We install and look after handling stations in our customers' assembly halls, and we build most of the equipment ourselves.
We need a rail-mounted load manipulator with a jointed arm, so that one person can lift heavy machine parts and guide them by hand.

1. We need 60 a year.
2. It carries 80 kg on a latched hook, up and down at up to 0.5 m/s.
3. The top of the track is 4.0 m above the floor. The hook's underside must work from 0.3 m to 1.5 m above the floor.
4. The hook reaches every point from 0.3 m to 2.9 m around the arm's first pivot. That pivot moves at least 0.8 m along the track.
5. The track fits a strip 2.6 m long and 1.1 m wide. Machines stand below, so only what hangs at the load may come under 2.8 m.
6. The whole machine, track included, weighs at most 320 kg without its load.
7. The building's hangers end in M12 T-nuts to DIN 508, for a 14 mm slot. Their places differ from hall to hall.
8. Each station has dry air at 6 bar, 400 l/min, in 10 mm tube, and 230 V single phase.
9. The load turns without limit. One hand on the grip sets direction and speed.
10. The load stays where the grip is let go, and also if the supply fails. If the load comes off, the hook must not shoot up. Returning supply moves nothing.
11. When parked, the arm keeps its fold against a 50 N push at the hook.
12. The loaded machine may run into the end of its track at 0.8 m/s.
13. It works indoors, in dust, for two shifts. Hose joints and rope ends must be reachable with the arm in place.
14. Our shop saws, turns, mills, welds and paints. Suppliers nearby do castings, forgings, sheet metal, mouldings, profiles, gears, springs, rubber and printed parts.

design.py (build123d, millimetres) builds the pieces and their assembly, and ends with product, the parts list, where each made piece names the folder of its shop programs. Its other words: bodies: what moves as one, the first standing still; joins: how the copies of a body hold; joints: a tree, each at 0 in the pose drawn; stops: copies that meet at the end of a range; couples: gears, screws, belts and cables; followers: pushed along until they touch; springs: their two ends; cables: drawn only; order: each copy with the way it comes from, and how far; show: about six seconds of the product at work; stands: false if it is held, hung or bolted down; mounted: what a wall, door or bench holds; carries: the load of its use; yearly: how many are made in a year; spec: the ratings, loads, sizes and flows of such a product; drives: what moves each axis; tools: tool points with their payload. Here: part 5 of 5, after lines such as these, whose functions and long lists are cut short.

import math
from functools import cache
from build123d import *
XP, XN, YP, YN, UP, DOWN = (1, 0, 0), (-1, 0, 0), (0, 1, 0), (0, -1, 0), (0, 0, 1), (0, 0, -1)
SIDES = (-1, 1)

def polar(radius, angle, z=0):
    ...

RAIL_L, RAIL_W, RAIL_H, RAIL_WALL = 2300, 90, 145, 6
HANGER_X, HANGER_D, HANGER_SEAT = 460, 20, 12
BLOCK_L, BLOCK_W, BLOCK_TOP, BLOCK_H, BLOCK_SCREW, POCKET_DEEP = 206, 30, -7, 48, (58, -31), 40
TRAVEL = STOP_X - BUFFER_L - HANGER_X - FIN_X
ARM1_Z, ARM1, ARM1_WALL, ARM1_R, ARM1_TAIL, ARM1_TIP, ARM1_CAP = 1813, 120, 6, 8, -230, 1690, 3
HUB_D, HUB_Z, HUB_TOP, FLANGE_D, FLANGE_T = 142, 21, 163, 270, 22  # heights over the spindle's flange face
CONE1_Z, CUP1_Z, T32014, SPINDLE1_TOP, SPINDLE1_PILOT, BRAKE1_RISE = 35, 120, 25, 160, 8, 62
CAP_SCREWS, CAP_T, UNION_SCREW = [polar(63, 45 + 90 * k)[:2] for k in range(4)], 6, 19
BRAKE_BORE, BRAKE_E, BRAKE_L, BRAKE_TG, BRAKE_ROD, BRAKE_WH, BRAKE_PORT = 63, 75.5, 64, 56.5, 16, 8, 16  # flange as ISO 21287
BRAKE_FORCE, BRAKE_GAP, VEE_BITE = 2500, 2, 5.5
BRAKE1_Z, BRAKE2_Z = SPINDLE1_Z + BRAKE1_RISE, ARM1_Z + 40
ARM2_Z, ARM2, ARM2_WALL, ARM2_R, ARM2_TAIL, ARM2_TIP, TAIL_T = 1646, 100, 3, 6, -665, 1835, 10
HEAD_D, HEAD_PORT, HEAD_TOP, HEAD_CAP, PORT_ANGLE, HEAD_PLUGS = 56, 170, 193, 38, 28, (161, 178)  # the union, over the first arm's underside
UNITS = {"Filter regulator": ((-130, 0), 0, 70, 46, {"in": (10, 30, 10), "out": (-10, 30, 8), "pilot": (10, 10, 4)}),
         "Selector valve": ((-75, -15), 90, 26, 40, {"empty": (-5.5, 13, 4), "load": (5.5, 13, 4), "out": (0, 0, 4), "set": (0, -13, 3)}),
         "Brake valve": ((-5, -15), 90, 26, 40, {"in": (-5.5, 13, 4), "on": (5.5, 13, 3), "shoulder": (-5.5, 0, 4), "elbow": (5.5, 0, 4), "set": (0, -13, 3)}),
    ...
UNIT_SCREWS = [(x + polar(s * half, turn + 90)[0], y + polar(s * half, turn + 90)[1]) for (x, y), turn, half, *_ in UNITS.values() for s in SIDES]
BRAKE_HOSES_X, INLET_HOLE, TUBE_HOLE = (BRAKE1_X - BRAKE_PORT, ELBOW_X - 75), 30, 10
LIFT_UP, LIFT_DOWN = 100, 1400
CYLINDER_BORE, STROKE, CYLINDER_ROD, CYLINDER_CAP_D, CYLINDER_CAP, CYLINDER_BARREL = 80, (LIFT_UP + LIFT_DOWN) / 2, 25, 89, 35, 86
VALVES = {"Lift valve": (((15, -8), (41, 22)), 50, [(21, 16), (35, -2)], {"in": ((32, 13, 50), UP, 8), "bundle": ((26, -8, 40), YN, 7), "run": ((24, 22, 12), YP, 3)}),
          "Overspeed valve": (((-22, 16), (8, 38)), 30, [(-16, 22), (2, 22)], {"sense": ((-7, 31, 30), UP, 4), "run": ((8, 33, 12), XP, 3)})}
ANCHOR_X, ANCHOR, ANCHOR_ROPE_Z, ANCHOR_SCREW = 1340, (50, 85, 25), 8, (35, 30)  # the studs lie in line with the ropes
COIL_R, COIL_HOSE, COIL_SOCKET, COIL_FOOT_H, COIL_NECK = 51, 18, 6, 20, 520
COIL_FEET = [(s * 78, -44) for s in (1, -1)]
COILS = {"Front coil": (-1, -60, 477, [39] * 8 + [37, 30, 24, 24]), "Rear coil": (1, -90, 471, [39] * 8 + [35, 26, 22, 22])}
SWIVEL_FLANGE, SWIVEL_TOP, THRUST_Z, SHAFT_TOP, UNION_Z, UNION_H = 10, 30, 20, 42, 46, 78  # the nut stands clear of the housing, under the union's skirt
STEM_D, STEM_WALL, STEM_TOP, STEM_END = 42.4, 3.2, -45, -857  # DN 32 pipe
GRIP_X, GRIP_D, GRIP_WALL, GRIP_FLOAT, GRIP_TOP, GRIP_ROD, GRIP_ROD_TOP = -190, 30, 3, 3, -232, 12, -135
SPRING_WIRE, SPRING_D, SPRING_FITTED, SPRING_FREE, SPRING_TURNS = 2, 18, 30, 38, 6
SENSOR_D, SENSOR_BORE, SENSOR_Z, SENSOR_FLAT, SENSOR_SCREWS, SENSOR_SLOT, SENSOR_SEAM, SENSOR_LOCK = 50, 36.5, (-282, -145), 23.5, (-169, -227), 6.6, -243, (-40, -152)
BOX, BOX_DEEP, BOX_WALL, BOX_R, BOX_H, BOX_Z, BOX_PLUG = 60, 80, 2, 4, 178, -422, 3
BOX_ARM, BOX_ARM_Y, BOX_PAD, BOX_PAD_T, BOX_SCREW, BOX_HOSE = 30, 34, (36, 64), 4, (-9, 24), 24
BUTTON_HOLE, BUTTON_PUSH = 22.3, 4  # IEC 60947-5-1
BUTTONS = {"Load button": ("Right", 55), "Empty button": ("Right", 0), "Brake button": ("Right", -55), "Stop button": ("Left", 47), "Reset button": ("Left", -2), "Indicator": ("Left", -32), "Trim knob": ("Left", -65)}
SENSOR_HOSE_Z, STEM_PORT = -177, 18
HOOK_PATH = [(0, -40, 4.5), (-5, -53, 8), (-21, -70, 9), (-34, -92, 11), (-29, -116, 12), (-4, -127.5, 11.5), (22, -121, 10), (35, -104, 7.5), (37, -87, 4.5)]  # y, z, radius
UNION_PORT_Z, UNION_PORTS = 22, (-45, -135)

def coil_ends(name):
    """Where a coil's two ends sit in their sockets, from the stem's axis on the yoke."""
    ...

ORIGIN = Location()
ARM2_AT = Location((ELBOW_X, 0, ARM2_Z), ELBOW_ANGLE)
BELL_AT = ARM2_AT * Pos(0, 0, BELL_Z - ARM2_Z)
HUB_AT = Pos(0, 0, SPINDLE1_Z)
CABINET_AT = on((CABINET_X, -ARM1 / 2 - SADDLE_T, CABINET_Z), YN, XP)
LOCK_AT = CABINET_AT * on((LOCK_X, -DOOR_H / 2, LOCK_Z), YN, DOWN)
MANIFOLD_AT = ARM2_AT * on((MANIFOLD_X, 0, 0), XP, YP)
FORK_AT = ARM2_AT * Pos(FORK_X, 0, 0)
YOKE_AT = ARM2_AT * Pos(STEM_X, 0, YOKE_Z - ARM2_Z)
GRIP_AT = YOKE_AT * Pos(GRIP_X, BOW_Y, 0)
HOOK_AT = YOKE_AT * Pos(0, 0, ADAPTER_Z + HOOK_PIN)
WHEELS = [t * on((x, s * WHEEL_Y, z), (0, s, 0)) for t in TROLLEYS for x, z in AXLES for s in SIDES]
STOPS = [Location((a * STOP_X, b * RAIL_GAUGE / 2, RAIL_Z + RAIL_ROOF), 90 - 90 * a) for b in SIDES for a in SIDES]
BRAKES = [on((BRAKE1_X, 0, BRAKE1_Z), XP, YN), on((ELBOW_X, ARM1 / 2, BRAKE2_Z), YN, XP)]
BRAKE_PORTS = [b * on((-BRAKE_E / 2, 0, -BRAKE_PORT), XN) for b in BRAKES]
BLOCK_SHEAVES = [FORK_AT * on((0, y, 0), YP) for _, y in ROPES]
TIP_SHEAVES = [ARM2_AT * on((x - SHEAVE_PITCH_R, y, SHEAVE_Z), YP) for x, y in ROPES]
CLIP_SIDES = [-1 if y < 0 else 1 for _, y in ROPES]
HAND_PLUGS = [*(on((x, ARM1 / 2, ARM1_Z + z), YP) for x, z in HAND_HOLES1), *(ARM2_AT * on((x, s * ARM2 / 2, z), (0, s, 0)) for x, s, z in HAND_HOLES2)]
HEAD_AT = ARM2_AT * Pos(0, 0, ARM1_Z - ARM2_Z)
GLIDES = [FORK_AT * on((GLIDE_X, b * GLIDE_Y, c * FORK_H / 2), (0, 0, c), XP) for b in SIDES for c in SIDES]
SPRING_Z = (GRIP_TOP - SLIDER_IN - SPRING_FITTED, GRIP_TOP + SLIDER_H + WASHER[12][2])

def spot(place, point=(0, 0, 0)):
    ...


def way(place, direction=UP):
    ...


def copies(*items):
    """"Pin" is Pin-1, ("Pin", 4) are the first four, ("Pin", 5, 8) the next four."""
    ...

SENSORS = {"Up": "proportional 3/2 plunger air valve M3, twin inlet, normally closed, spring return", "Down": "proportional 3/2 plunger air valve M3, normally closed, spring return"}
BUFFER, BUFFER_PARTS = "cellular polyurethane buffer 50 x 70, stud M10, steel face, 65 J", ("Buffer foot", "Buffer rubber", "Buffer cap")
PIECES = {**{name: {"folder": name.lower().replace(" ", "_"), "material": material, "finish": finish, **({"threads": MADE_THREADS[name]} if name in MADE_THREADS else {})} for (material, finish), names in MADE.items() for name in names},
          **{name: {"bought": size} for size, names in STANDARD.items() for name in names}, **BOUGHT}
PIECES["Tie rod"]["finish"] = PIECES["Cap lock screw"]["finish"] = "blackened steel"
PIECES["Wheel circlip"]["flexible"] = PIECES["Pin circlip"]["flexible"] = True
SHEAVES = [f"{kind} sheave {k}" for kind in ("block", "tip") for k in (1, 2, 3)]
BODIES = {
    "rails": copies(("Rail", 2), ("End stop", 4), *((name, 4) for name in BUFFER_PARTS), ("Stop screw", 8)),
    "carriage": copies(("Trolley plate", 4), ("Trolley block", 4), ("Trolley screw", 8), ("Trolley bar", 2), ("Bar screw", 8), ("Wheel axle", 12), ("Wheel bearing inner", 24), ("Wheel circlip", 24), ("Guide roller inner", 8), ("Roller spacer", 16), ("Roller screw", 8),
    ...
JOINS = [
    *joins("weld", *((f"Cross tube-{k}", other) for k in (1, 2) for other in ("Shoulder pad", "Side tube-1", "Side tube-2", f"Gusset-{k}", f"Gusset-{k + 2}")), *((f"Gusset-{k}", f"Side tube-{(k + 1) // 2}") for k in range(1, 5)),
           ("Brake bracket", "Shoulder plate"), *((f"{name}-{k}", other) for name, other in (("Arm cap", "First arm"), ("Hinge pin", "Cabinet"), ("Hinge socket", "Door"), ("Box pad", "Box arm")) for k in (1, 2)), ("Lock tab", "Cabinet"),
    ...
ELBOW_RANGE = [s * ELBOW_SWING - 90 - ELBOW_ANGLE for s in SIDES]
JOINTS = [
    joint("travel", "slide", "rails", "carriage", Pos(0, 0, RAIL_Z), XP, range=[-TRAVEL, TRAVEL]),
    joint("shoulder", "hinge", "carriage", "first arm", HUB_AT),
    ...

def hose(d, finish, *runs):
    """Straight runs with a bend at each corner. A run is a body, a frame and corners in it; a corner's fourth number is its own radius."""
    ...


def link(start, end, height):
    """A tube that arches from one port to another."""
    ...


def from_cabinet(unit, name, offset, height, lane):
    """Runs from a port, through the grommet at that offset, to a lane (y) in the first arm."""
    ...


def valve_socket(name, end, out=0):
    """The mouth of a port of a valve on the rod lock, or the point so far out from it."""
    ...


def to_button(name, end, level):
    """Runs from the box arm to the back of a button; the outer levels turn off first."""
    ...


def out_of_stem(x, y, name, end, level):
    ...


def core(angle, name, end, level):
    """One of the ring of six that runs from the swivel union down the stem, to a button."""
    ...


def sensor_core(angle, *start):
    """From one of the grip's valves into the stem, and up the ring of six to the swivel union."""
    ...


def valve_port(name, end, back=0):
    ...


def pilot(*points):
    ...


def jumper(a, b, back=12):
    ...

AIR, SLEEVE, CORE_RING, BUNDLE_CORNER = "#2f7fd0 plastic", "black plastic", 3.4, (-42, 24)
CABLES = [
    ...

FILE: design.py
    hose(3, AIR, ("second arm", MANIFOLD_AT, valve_socket("Lift valve", "run"), valve_socket("Lift valve", "run", 11), valve_socket("Overspeed valve", "run"))),
    *(hose(4, AIR, *from_cabinet("Brake valve", name, offset, 75, 30), ("first arm", ORIGIN, (x, 30, BRAKE2_Z), (x, out, BRAKE2_Z)), ("first arm", place, *rise, (0, 0, 17)))
      for name, offset, x, out, place, rise in zip(("shoulder", "elbow"), ((0, -12), (8, -9)), BRAKE_HOSES_X, (80, ARM1 / 2 + BRAKE_PORT), BRAKE_PORTS, ([(0, 0, 80 - BRAKE_E / 2)], []))),
    *(link(*line) for line in (
        (("Filter regulator", "out"), ("Booster relay", "in"), 155), (("Filter regulator", "pilot"), ("Empty regulator", "in"), 100),
        (("Empty regulator", "on"), ("Load regulator", "in"), 68), (("Load regulator", "on"), ("Brake valve", "in"), 106), (("Brake valve", "on"), ("Tube terminal", "air"), 84),
        (("Empty regulator", "out"), ("Selector valve", "empty"), 112), (("Load regulator", "out"), ("Selector valve", "load"), 137), (("Selector valve", "out"), ("Booster relay", "pilot"), 90),
        (("Tube terminal", "load"), ("Selector valve", "set"), 130), (("Tube terminal", "brake"), ("Brake valve", "set"), 70))),
    *(hose(7, SLEEVE, ("yoke", YOKE_AT, (x - math.copysign(12, x), y, COIL_FOOT_H / 2 - 2), (math.copysign(y, x), y, COIL_FOOT_H / 2 - 2), (math.copysign(y, x), y, UNION_Z + UNION_PORT_Z), polar(23, a, UNION_Z + UNION_PORT_Z)))
      for (x, y), a in zip(COIL_FEET, UNION_PORTS)),
    core(30, "Stop button", "in", 0), core(330, "Indicator", "out", 1), core(90, "Load button", "out", 0), core(270, "Brake button", "out", 1),
    jumper(("Stop button", "out"), ("Reset button", "in")), jumper(("Reset button", "out"), ("Indicator", "in")), jumper(("Indicator", "on"), ("Trim knob", "in")),
    pilot(*reversed(to_button("Trim knob", "on", 3)), *to_button("Brake button", "in", 3)), jumper(("Brake button", "on"), ("Empty button", "in")), jumper(("Empty button", "out"), ("Load button", "in")),
    pilot(valve_port("Up", "in"), valve_port("Up", "in", 37), *((x, 0, SENSOR_HOSE_Z - 1.9) for x in (-80, -5)), (-8, -9, BOX_Z + 120), (1.7, -8, BOX_Z + 40), *out_of_stem(1.7, -8, "Trim knob", "out", 2)),
    pilot(valve_port("Up", "on"), valve_port("Up", "on", 12), valve_port("Down", "in", 12), valve_port("Down", "in")),
    sensor_core(150, valve_port("Up", "out"), valve_port("Up", "out", 34)), sensor_core(210, valve_port("Down", "out"), valve_port("Down", "out", 44), valve_port("Up", "out", 44))]


def put(place, direction, travel, *items, **more):
    return {"put": copies(*items), "from": way(place, direction), "travel": travel, **more}


def group(name, first, *steps):
    return {"group": name, "steps": [{"put": copies(*first)}, *steps]}


def bearing(name, k=1):
    return f"{name} inner-{k}", f"{name} outer-{k}"


def trolley(t):
    wheels, rollers = range(6 * t - 5, 6 * t + 1), (2 * t - 1, 2 * t)
    return [*(group(f"wheel {k}", [f"Wheel-{k}"], put(WHEELS[k - 1], UP, 20, *bearing("Wheel bearing", k))) for k in wheels),
            group(f"trolley block {t}", [f"Trolley block-{t}"], *(put(ORIGIN, UP, 30, *parts) for k in rollers for parts in ([f"Roller spacer-{2 * k - 1}"], bearing("Guide roller", k), [f"Roller spacer-{2 * k}"])),
                  put(ORIGIN, UP, 45, ("Roller screw", *rollers)), put(ORIGIN, DOWN, 50, f"Hanger-{t}")),
            group(f"trolley {t}", [f"Trolley plate-{t}"], put(ORIGIN, YP, 45, ("Wheel axle", 3 * t - 2, 3 * t)),
                  *(step for k in wheels for step in (put(WHEELS[k - 1], UP, 25, f"@wheel {k}"), put(WHEELS[k - 1], UP, 10, f"Wheel circlip-{k}"))),
                  put(ORIGIN, DOWN, 80, f"@trolley block {t}"), put(ORIGIN, YP, 35, ("Trolley screw", *rollers)))]


def pivot(name, *inside):
    """Cups, lower cone and seal go into the housing; the spindle is pressed in from below."""
    return [put(ORIGIN, DOWN, 45, f"{name} bearing cup-1"), put(ORIGIN, UP, 80, f"{name} bearing cup-2"), put(ORIGIN, DOWN, 45, f"{name} bearing cone-1"), put(ORIGIN, DOWN, 15, f"{name} seal"),
            put(ORIGIN, DOWN, 150, f"{name} spindle"), put(ORIGIN, UP, 130, *inside), put(ORIGIN, UP, 80, f"{name} bearing cone-2"), put(ORIGIN, UP, 60, f"{name} tab washer"), put(ORIGIN, UP, 60, f"{name} nut")]


def brake(k):
    place = BRAKES[k - 1]
    return [group(f"brake {k}", [f"Brake cylinder-{k}", f"Brake rod-{k}"], put(place, UP, 15, f"Brake shoe-{k}"), put(BRAKE_PORTS[k - 1], UP, 10, f"Brake fitting-{k}")),
            put(place, DOWN, 30, f"@brake {k}"), put(place, DOWN, 75, ("Brake screw", 4 * k - 3, 4 * k))]


def sheave(k, *washers):
    place = (BLOCK_SHEAVES + TIP_SHEAVES)[k - 1]
    return group(SHEAVES[k - 1], BODIES[SHEAVES[k - 1]][:1], put(place, UP, 20, *bearing("Sheave bearing", k)), *(put(place, side, 5, f"Sheave washer-{n}") for n, side in zip(washers, (DOWN, UP))))


def box(name, side, screws):
    buttons = [(k, button) for k, (button, (where, _)) in enumerate(BUTTONS.items(), 1) if where == name]
    return [put(YOKE_AT, side, 20, f"{name} box"), put(YOKE_AT, side, 70, screws),
            *(step for k, button in buttons for step in (put(YOKE_AT, YP, 45, button, f"{button} head"), {"put": [f"Button nut-{k}"], "path": [way(YOKE_AT, (0, -45, 0)), way(YOKE_AT, (0, 0, BOX_H))]}))]


ORDER = [
    {"put": copies(("Rail", 2))},
    *(step for t in range(1, 5) for step in trolley(t)),
    group("carriage", ["Shoulder pad"], put(ORIGIN, UP, 60, ("Cross tube", 2)), put(ORIGIN, DOWN, 20, ("Side tube", 2)), put(ORIGIN, YN, 20, ("Gusset", 2)), put(ORIGIN, YP, 20, ("Gusset", 3, 4)),
          *(put(ORIGIN, UP, 90, f"@trolley {t}") for t in range(1, 5)), put(ORIGIN, DOWN, 40, ("Hanger washer", 4)), put(ORIGIN, DOWN, 40, ("Hanger lock nut", 4)),
          put(ORIGIN, YN, 20, ("Trolley bar", 2)), put(ORIGIN, YN, 35, ("Bar screw", 8))),
    put(ORIGIN, XP, RAIL_L / 2 + HANGER_X + BLOCK_L, "@carriage"),
    *(step for k, place in enumerate(STOPS, 1) for step in (group(f"stop {k}", [f"End stop-{k}"], put(place, XN, 30, *(f"{name}-{k}" for name in BUFFER_PARTS))), put(place, XP, 135, f"@stop {k}"), put(ORIGIN, DOWN, 100, ("Stop screw", 2 * k - 1, 2 * k)))),
    group("shoulder", ["Shoulder housing"], *pivot("Shoulder", "Bearing spacer"), put(ORIGIN, UP, 10, "Shoulder cap"), put(ORIGIN, UP, 20, ("Cap screw", 4)), put(ORIGIN, UP, 25, "Inlet union body", "Inlet union rotor"),
          put(ORIGIN, UP, 15, ("Inlet screw", 2)), put(ORIGIN, DOWN, 10, "Spindle fitting")),
    put(ORIGIN, DOWN, 80, "@shoulder"), put(ORIGIN, DOWN, 50, ("Flange bolt", 6)),
    group("shoulder plate", ["Shoulder plate"], put(ORIGIN, XN, 20, "Brake bracket")),
    put(ORIGIN, DOWN, 130, "@shoulder plate"), put(ORIGIN, DOWN, 35, ("Spindle screw", 8)), put(ORIGIN, DOWN, 20, ("Tie rod", 4)), *brake(1),
    group("elbow", ["Elbow housing"], put(ORIGIN, UP, 12, "Housing dowel"), put(ORIGIN, UP, 90, "Drum seal-1"), put(ORIGIN, DOWN, 50, "Drum seal-2"), *pivot("Elbow", "Brake drum")),
    group("guide", ["Guide foot"], put(ORIGIN, UP, 20, "Guide lug"), put(BELL_AT, YP, 30, "Hose guide"), {"put": ["Guide sheath-1"], "along": "Hose guide-1"}),
    group("elbow union", ["Elbow union stem", "Elbow union body"], put(HEAD_AT, polar(1, PORT_ANGLE), 10, ("Port plug", 2))),
    group("cabinet", ["Cabinet"], put(CABINET_AT, UP, 70, "Lock tab"), put(CABINET_AT, XP, 15, ("Hinge pin", 2))),
    group("door", ["Door"], put(CABINET_AT, XP, 15, ("Hinge socket", 2)), put(LOCK_AT, UP, 20, "Lock housing", "Lock spindle"), *(put(LOCK_AT, DOWN, 20, part) for part in ("Housing nut", "Lock cam", "Cam screw"))),
    group("air panel", ["Backplate"], put(CABINET_AT, UP, 20, *UNITS), put(CABINET_AT, UP, 80, ("Unit screw", len(UNIT_SCREWS)))),
    group("first arm", ["First arm"], put(ORIGIN, XN, 10, "Arm cap-1"), put(ORIGIN, XP, 10, "Arm cap-2"), put(ORIGIN, YP, 10, ("Tube grommet", 2)), put(ORIGIN, DOWN, 150, "@elbow"), put(ORIGIN, UP, 45, "@elbow union"),
          put(ORIGIN, UP, 80, "Elbow lid"), put(ORIGIN, YP, 12, "Lid screw"), put(BELL_AT, YP, 200, "@guide"), put(BELL_AT, YN, 40, ("Guide screw", 2)), put(ORIGIN, DOWN, 20, "Elbow plate"),
          put(ORIGIN, DOWN, 35, ("Bell screw", 5)), put(ORIGIN, UP, 160, ("Tie bolt", 4)), *brake(2),
          put(ORIGIN, UP, 120, "Saddle"), put(CABINET_AT, UP, 20, "@cabinet"), put(CABINET_AT, UP, 160, "@air panel"), put(CABINET_AT, UP, 140, ("Cabinet screw", 4)), put(CABINET_AT, UP, 140, "Grommet")),
    put(ORIGIN, DOWN, 170, "@first arm"), put(ORIGIN, DOWN, 45, "Shoulder strap"), put(ORIGIN, DOWN, 25, ("Tie washer", 4)), put(ORIGIN, DOWN, 25, ("Tie nut", 4)),
    sheave(1, 1, 3), sheave(2), sheave(3), sheave(4), sheave(5), sheave(6),
    *(group(hub.lower(), [hub], *(put(ARM2_AT, (0, CLIP_SIDES[k - 1], 0), 55, part) for k in numbers for part in (f"@tip sheave {k}", f"Pin circlip-{k + 2}"))) for hub, numbers in (("Front hub", (1,)), ("Rear hub", (2, 3)))),
    group("block", ["Sheave block"], put(FORK_AT, XP, 80, "@block sheave 1"), put(FORK_AT, YP, 90, "Block pin"),
          *(put(FORK_AT, side, 25, part) for side, parts in ((YN, ("Sheave washer-2", "@block sheave 2", "Pin circlip-1")), (YP, ("Sheave washer-4", "@block sheave 3", "Pin circlip-2"))) for part in parts),
          *(put(place, UP, 25, part) for k, place in enumerate(GLIDES, 1) for part in (f"Glide pad-{k}", ("Pad screw", 2 * k - 1, 2 * k)))),
    *(group(f"rope end {k}", [f"Rope terminal-{k}"], put(ARM2_AT, XP, 30, f"Terminal nut-{k}")) for k in (1, 2, 3)),
    group("rope ends", ["Rope anchor"], *(put(ARM2_AT, XN, 25, f"@rope end {k}") for k in (1, 2, 3)), put(ARM2_AT, XN, 20, ("Conduit", 2))),
    group("tail", ["Tail plate"], put(ARM2_AT, XP, 15, ("Tail dowel", 2))),
    group("lift unit", ["Lift cylinder", "Lift piston"], put(ARM2_AT, XN, 15, "Flow fuse"), put(ARM2_AT, XN, 45, "@tail"), put(ARM2_AT, XN, 30, ("Tail screw", 4)),
          put(ARM2_AT, XP, 190, *VALVES), put(ARM2_AT, XP, 190, ("Manifold screw", 4)), put(ARM2_AT, DOWN, 30, "Conduit holder"),
          *({"put": [f"Holder screw-{k}"], "path": [way(ARM2_AT, (25, 0, 0)), [0, 0, -30]]} for k in (1, 2)),
          put(ARM2_AT, XP, 45, "Rod nut"), put(ARM2_AT, XP, 35, "@block"), put(ARM2_AT, XP, 320, "@rope ends")),
    group("second arm", ["Second arm"], put(ARM2_AT, XN, ANCHOR_X + ANCHOR[0] - ARM2_TAIL, "@lift unit"), put(ARM2_AT, DOWN, 20, ("Floor screw", 3)),
          put(ARM2_AT, DOWN, 100, "@front hub"), put(ARM2_AT, DOWN, 100, "@rear hub"), put(ARM2_AT, YN, 110, ("Sheave pin", 2)), put(ARM2_AT, YN, 12, ("Keeper screw", 2)), put(ARM2_AT, DOWN, 25, ("Hub screw", 2)),
          put(ARM2_AT, XP, 50, "Tip cover"), put(ARM2_AT, DOWN, 12, ("Cover screw", 2)), put(ARM2_AT, DOWN, 15, "Front connector", "Rear connector"), put(ARM2_AT, XP, 10, ("Test port", 2))),
    group("strap", ["Elbow strap"], put(ORIGIN, UP, 10, ("Tie sleeve", 4))),
    put(ORIGIN, DOWN, 145, "@second arm"), put(ORIGIN, DOWN, 140, "@strap"), put(ORIGIN, DOWN, 25, ("Tie washer", 5, 8)), put(ORIGIN, DOWN, 25, ("Tie nut", 5, 8)),
    group("stem", ["Stem"], put(YOKE_AT, UP, 25, "Swivel shaft"), put(YOKE_AT, YP, 20, "Box arm"), put(YOKE_AT, XN, 10, "Box pad-1"), put(YOKE_AT, XP, 10, "Box pad-2")),
    group("swivel", ["Swivel housing"], put(YOKE_AT, DOWN, 15, *bearing("Swivel bearing"))),
    group("bow", ["Bow"], put(YOKE_AT, XN, 35, "Bow plug", "Grip strut"), put(YOKE_AT, XN, 180, ("Cross clamp", 2)), put(YOKE_AT, DOWN, 12, ("Lug screw", 2)), put(YOKE_AT, XN, 15, "Grip foot"),
          put(YOKE_AT, XN, 15, "Sensor bracket"), put(YOKE_AT, XN, 25, "Bracket screw")),
    group("grip tube", ["Grip"], put(YOKE_AT, DOWN, 50, "Grip bush"), put(YOKE_AT, YN, 10, "Grip pin-1"), put(YOKE_AT, DOWN, 35, "Ball bush-1")),
    group("slider", ["Grip slider"], put(YOKE_AT, UP, 35, "Ball bush-2")),
    group("grip", ["Grip rod"], put(YOKE_AT, UP, 170, "Spring collar"), put(YOKE_AT, XP, 10, "Collar screw"), put(YOKE_AT, UP, 160, "Grip spring-1"), put(YOKE_AT, DOWN, 540, "@grip tube"), put(YOKE_AT, UP, 125, "@slider"), put(YOKE_AT, YN, 10, "Grip pin-2"), put(YOKE_AT, UP, 155, "Sensor body"),
          put(YOKE_AT, XN, 45, "Striker"), put(YOKE_AT, UP, 60, "Spring seat"), put(YOKE_AT, UP, 60, "Grip spring-2"), put(YOKE_AT, UP, 30, "Sensor cap"), put(YOKE_AT, polar(1, SENSOR_LOCK[0]), 12, "Cap lock screw"),
          put(YOKE_AT, UP, 10, "Hole plug"), put(YOKE_AT, YP, 10, "Valve plate"), put(YOKE_AT, YP, 12, "Plate screw-1"),
          *(put(YOKE_AT, YN, 40, f"{name} valve", f"{name} plunger") for name in SENSORS), put(YOKE_AT, YP, 15, ("Valve screw", 4))),
    *(group(f"rope eye {k}", [f"Eye bolt-{k}", f"Rope eye-{k}"], put(YOKE_AT, DOWN, 40, f"Terminal nut-{2 * k + 2}")) for k in (1, 2, 3)),
    group("handle", ["Yoke"], put(YOKE_AT, UP, 15, "@swivel"), put(YOKE_AT, UP, 25, ("Swivel screw", 4)), put(YOKE_AT, DOWN, 60, "@stem"), put(YOKE_AT, UP, 35, "Thrust housing washer", "Thrust balls", "Thrust shaft washer"),
          put(YOKE_AT, UP, 20, "Swivel tab washer"), put(YOKE_AT, UP, 20, "Swivel nut"), put(YOKE_AT, UP, 20, "Swivel union body", "Swivel union rotor"), put(YOKE_AT, UP, 85, ("Union screw", 3)), put(YOKE_AT, XN, 10, "Tube grommet-3"), put(YOKE_AT, UP, 15, ("Coil foot", 2)),
          {"put": ["Stem grommet-1"], "path": [way(YOKE_AT, (0, BOX_ARM_Y - STEM_D / 2 + 2, 0)), way(YOKE_AT, (45, 0, 0))]}, *box("Left", XP, ("Box screw", 3, 4)), *box("Right", XN, ("Box screw", 2)), put(YOKE_AT, UP, 10, "Box plug-1", "Vented plug"), put(YOKE_AT, DOWN, 10, ("Box plug", 2, 3)), put(YOKE_AT, UP, 10, "Box vent"),
          put(YOKE_AT, YP, 80, "@bow"), put(YOKE_AT, YN, 30, ("Clamp cap", 2)), put(YOKE_AT, YN, 30, ("Clamp screw", 4)), put(YOKE_AT, YN, 60, "@grip"), put(YOKE_AT, DOWN, 40, "Rod screw"),
          put(YOKE_AT, YP, 15, "Sensor screw", "Plate screw-2"), put(YOKE_AT, DOWN, 40, "Hook adapter"), put(YOKE_AT, XP, 65, "Adapter pin"), put(YOKE_AT, DOWN, 35, "Hook", "Hook latch"), put(YOKE_AT, XP, 55, "Hook pin"),
          put(YOKE_AT, XN, 15, ("Pin washer", 2)), {"put": copies(("Split pin", 2)), "in_place": "opened"},
          *(put(YOKE_AT, UP, 30, f"@rope eye {k}") for k in (1, 2, 3)), put(YOKE_AT, DOWN, 20, *(f"Terminal nut-{k}" for k in (5, 7, 9)))),
    put(ORIGIN, DOWN, 50, "@handle"), {"put": copies("Front coil", "Rear coil"), "in_place": "threaded"},
    *(put(place, UP, 10, f"Hand plug-{k}") for k, place in enumerate(HAND_PLUGS, 1)), {"put": ["@door"], "path": [[0, 0, 22], [0, -60, 0]]}]

SUPPLY_BAR, PAYLOAD_KG = 6, 80
LIFT_FORCE = round(SUPPLY_BAR / 10 * math.pi / 4 * (CYLINDER_BORE ** 2 - CYLINDER_ROD ** 2) / 2)
HOOK_SEAT = spot(HOOK_AT, (0, HOOK_PATH[5][0], HOOK_PATH[5][1] + HOOK_PATH[5][2]))
product = {
    "name": "Rail-hung pneumatic rope manipulator, 80 kg", "yearly": 60, "pieces": PIECES, "bodies": BODIES, "joins": JOINS, "joints": JOINTS,
    "stops": [*({"joint": "travel", "at": s * TRAVEL, "between": [f"Buffer cap-{k}", f"Trolley plate-{k}"]} for k, s in enumerate(SIDES, 1)),
              *({"joint": "elbow", "at": at, "between": ["Guide sheath-1", "First arm-1"]} for at in ELBOW_RANGE),
              *({"joint": "piston", "at": at, "between": ["Lift piston-1", "Lift cylinder-1"]} for at in (-LIFT_UP / 2, LIFT_DOWN / 2)),
              *({"joint": "grip", "at": s * GRIP_FLOAT, "between": ["Striker-1", "Sensor body-1"]} for s in SIDES),
              {"joint": "shoulder brake", "at": BRAKE_GAP, "between": ["Brake shoe-1", "Shoulder housing-1"]}, {"joint": "elbow brake", "at": BRAKE_GAP, "between": ["Brake shoe-2", "Brake drum-1"]}],
    "couples": [{"follows": "piston", "drive": "lift", "ratio": 0.5, "cable": True}],
    "followers": [{"joint": f"{name.lower()} plunger", "between": [f"{name} plunger-1", "Striker-1"], "toward": -1} for name in SENSORS],
    "springs": [{"copy": "Grip spring-1", "from": ["handle", spot(GRIP_AT, (0, 0, SPRING_Z[0]))], "to": ["grip", spot(GRIP_AT, (0, 0, SPRING_Z[0] + SPRING_FITTED))]},
                {"copy": "Grip spring-2", "from": ["grip", spot(GRIP_AT, (0, 0, SPRING_Z[1]))], "to": ["handle", spot(GRIP_AT, (0, 0, SPRING_Z[1] + SPRING_FITTED))]},
                *({"copy": f"{name}-1", "from": ["second arm", spot(YOKE_AT, coil_ends(name)[0])], "to": ["yoke", spot(YOKE_AT, coil_ends(name)[1])]} for name in COILS)],  # hoses that coil up by themselves
    "cables": CABLES, "order": ORDER,
    "drives": [{"joint": "lift", "by": ["Lift cylinder-1", "Lift piston-1"], "rated": LIFT_FORCE, "peak": LIFT_FORCE, "speed": 500, "brake": True},  # the brake is the rod lock
               *({"joint": f"{name} brake", "by": [f"Brake cylinder-{k}", f"Brake rod-{k}"], "rated": BRAKE_FORCE, "peak": BRAKE_FORCE, "speed": 50} for k, name in enumerate(("shoulder", "elbow"), 1))],
    "tools": [{"on": "Hook-1", "at": HOOK_SEAT, "payload_kg": PAYLOAD_KG}],
    "carries": [{"on": ["Hook-1"], "newtons": round(9.81 * PAYLOAD_KG)}],
    "show": [{"move": {"grip": -GRIP_FLOAT, "lift": 900, "swivel": 60}, "seconds": 1.8}, {"move": {"grip": 0, "load button": BUTTON_PUSH}, "seconds": 0.3},
             {"move": {"grip": GRIP_FLOAT, "load button": 0, "lift": 150}, "seconds": 1.5}, {"move": {"grip": 0, "travel": 400, "shoulder": -60, "elbow": 75, "swivel": -90}, "seconds": 2},
             {"move": {"grip": -GRIP_FLOAT, "lift": 600}, "seconds": 1}, {"move": {"grip": GRIP_FLOAT, "travel": 0, "shoulder": 0, "elbow": 0, "swivel": 0, "lift": 0}, "seconds": 2},
             {"move": {"grip": 0, "shoulder brake": BRAKE_GAP, "elbow brake": BRAKE_GAP, "brake button": BUTTON_PUSH}, "seconds": 0.3}],
    "spec": {"grams": 286000,
             "flows": [{"of": "air", "bar": SUPPLY_BAR, "in": spot(HUB_AT, (0, 27, HUB_TOP + CAP_T + 14)), "out": spot(HUB_AT, (0, 0, -SPINDLE1_PILOT - 21)), "bore": 6}]},
    "stands": False, "mounted": ["Rail-1", "Rail-2"]}
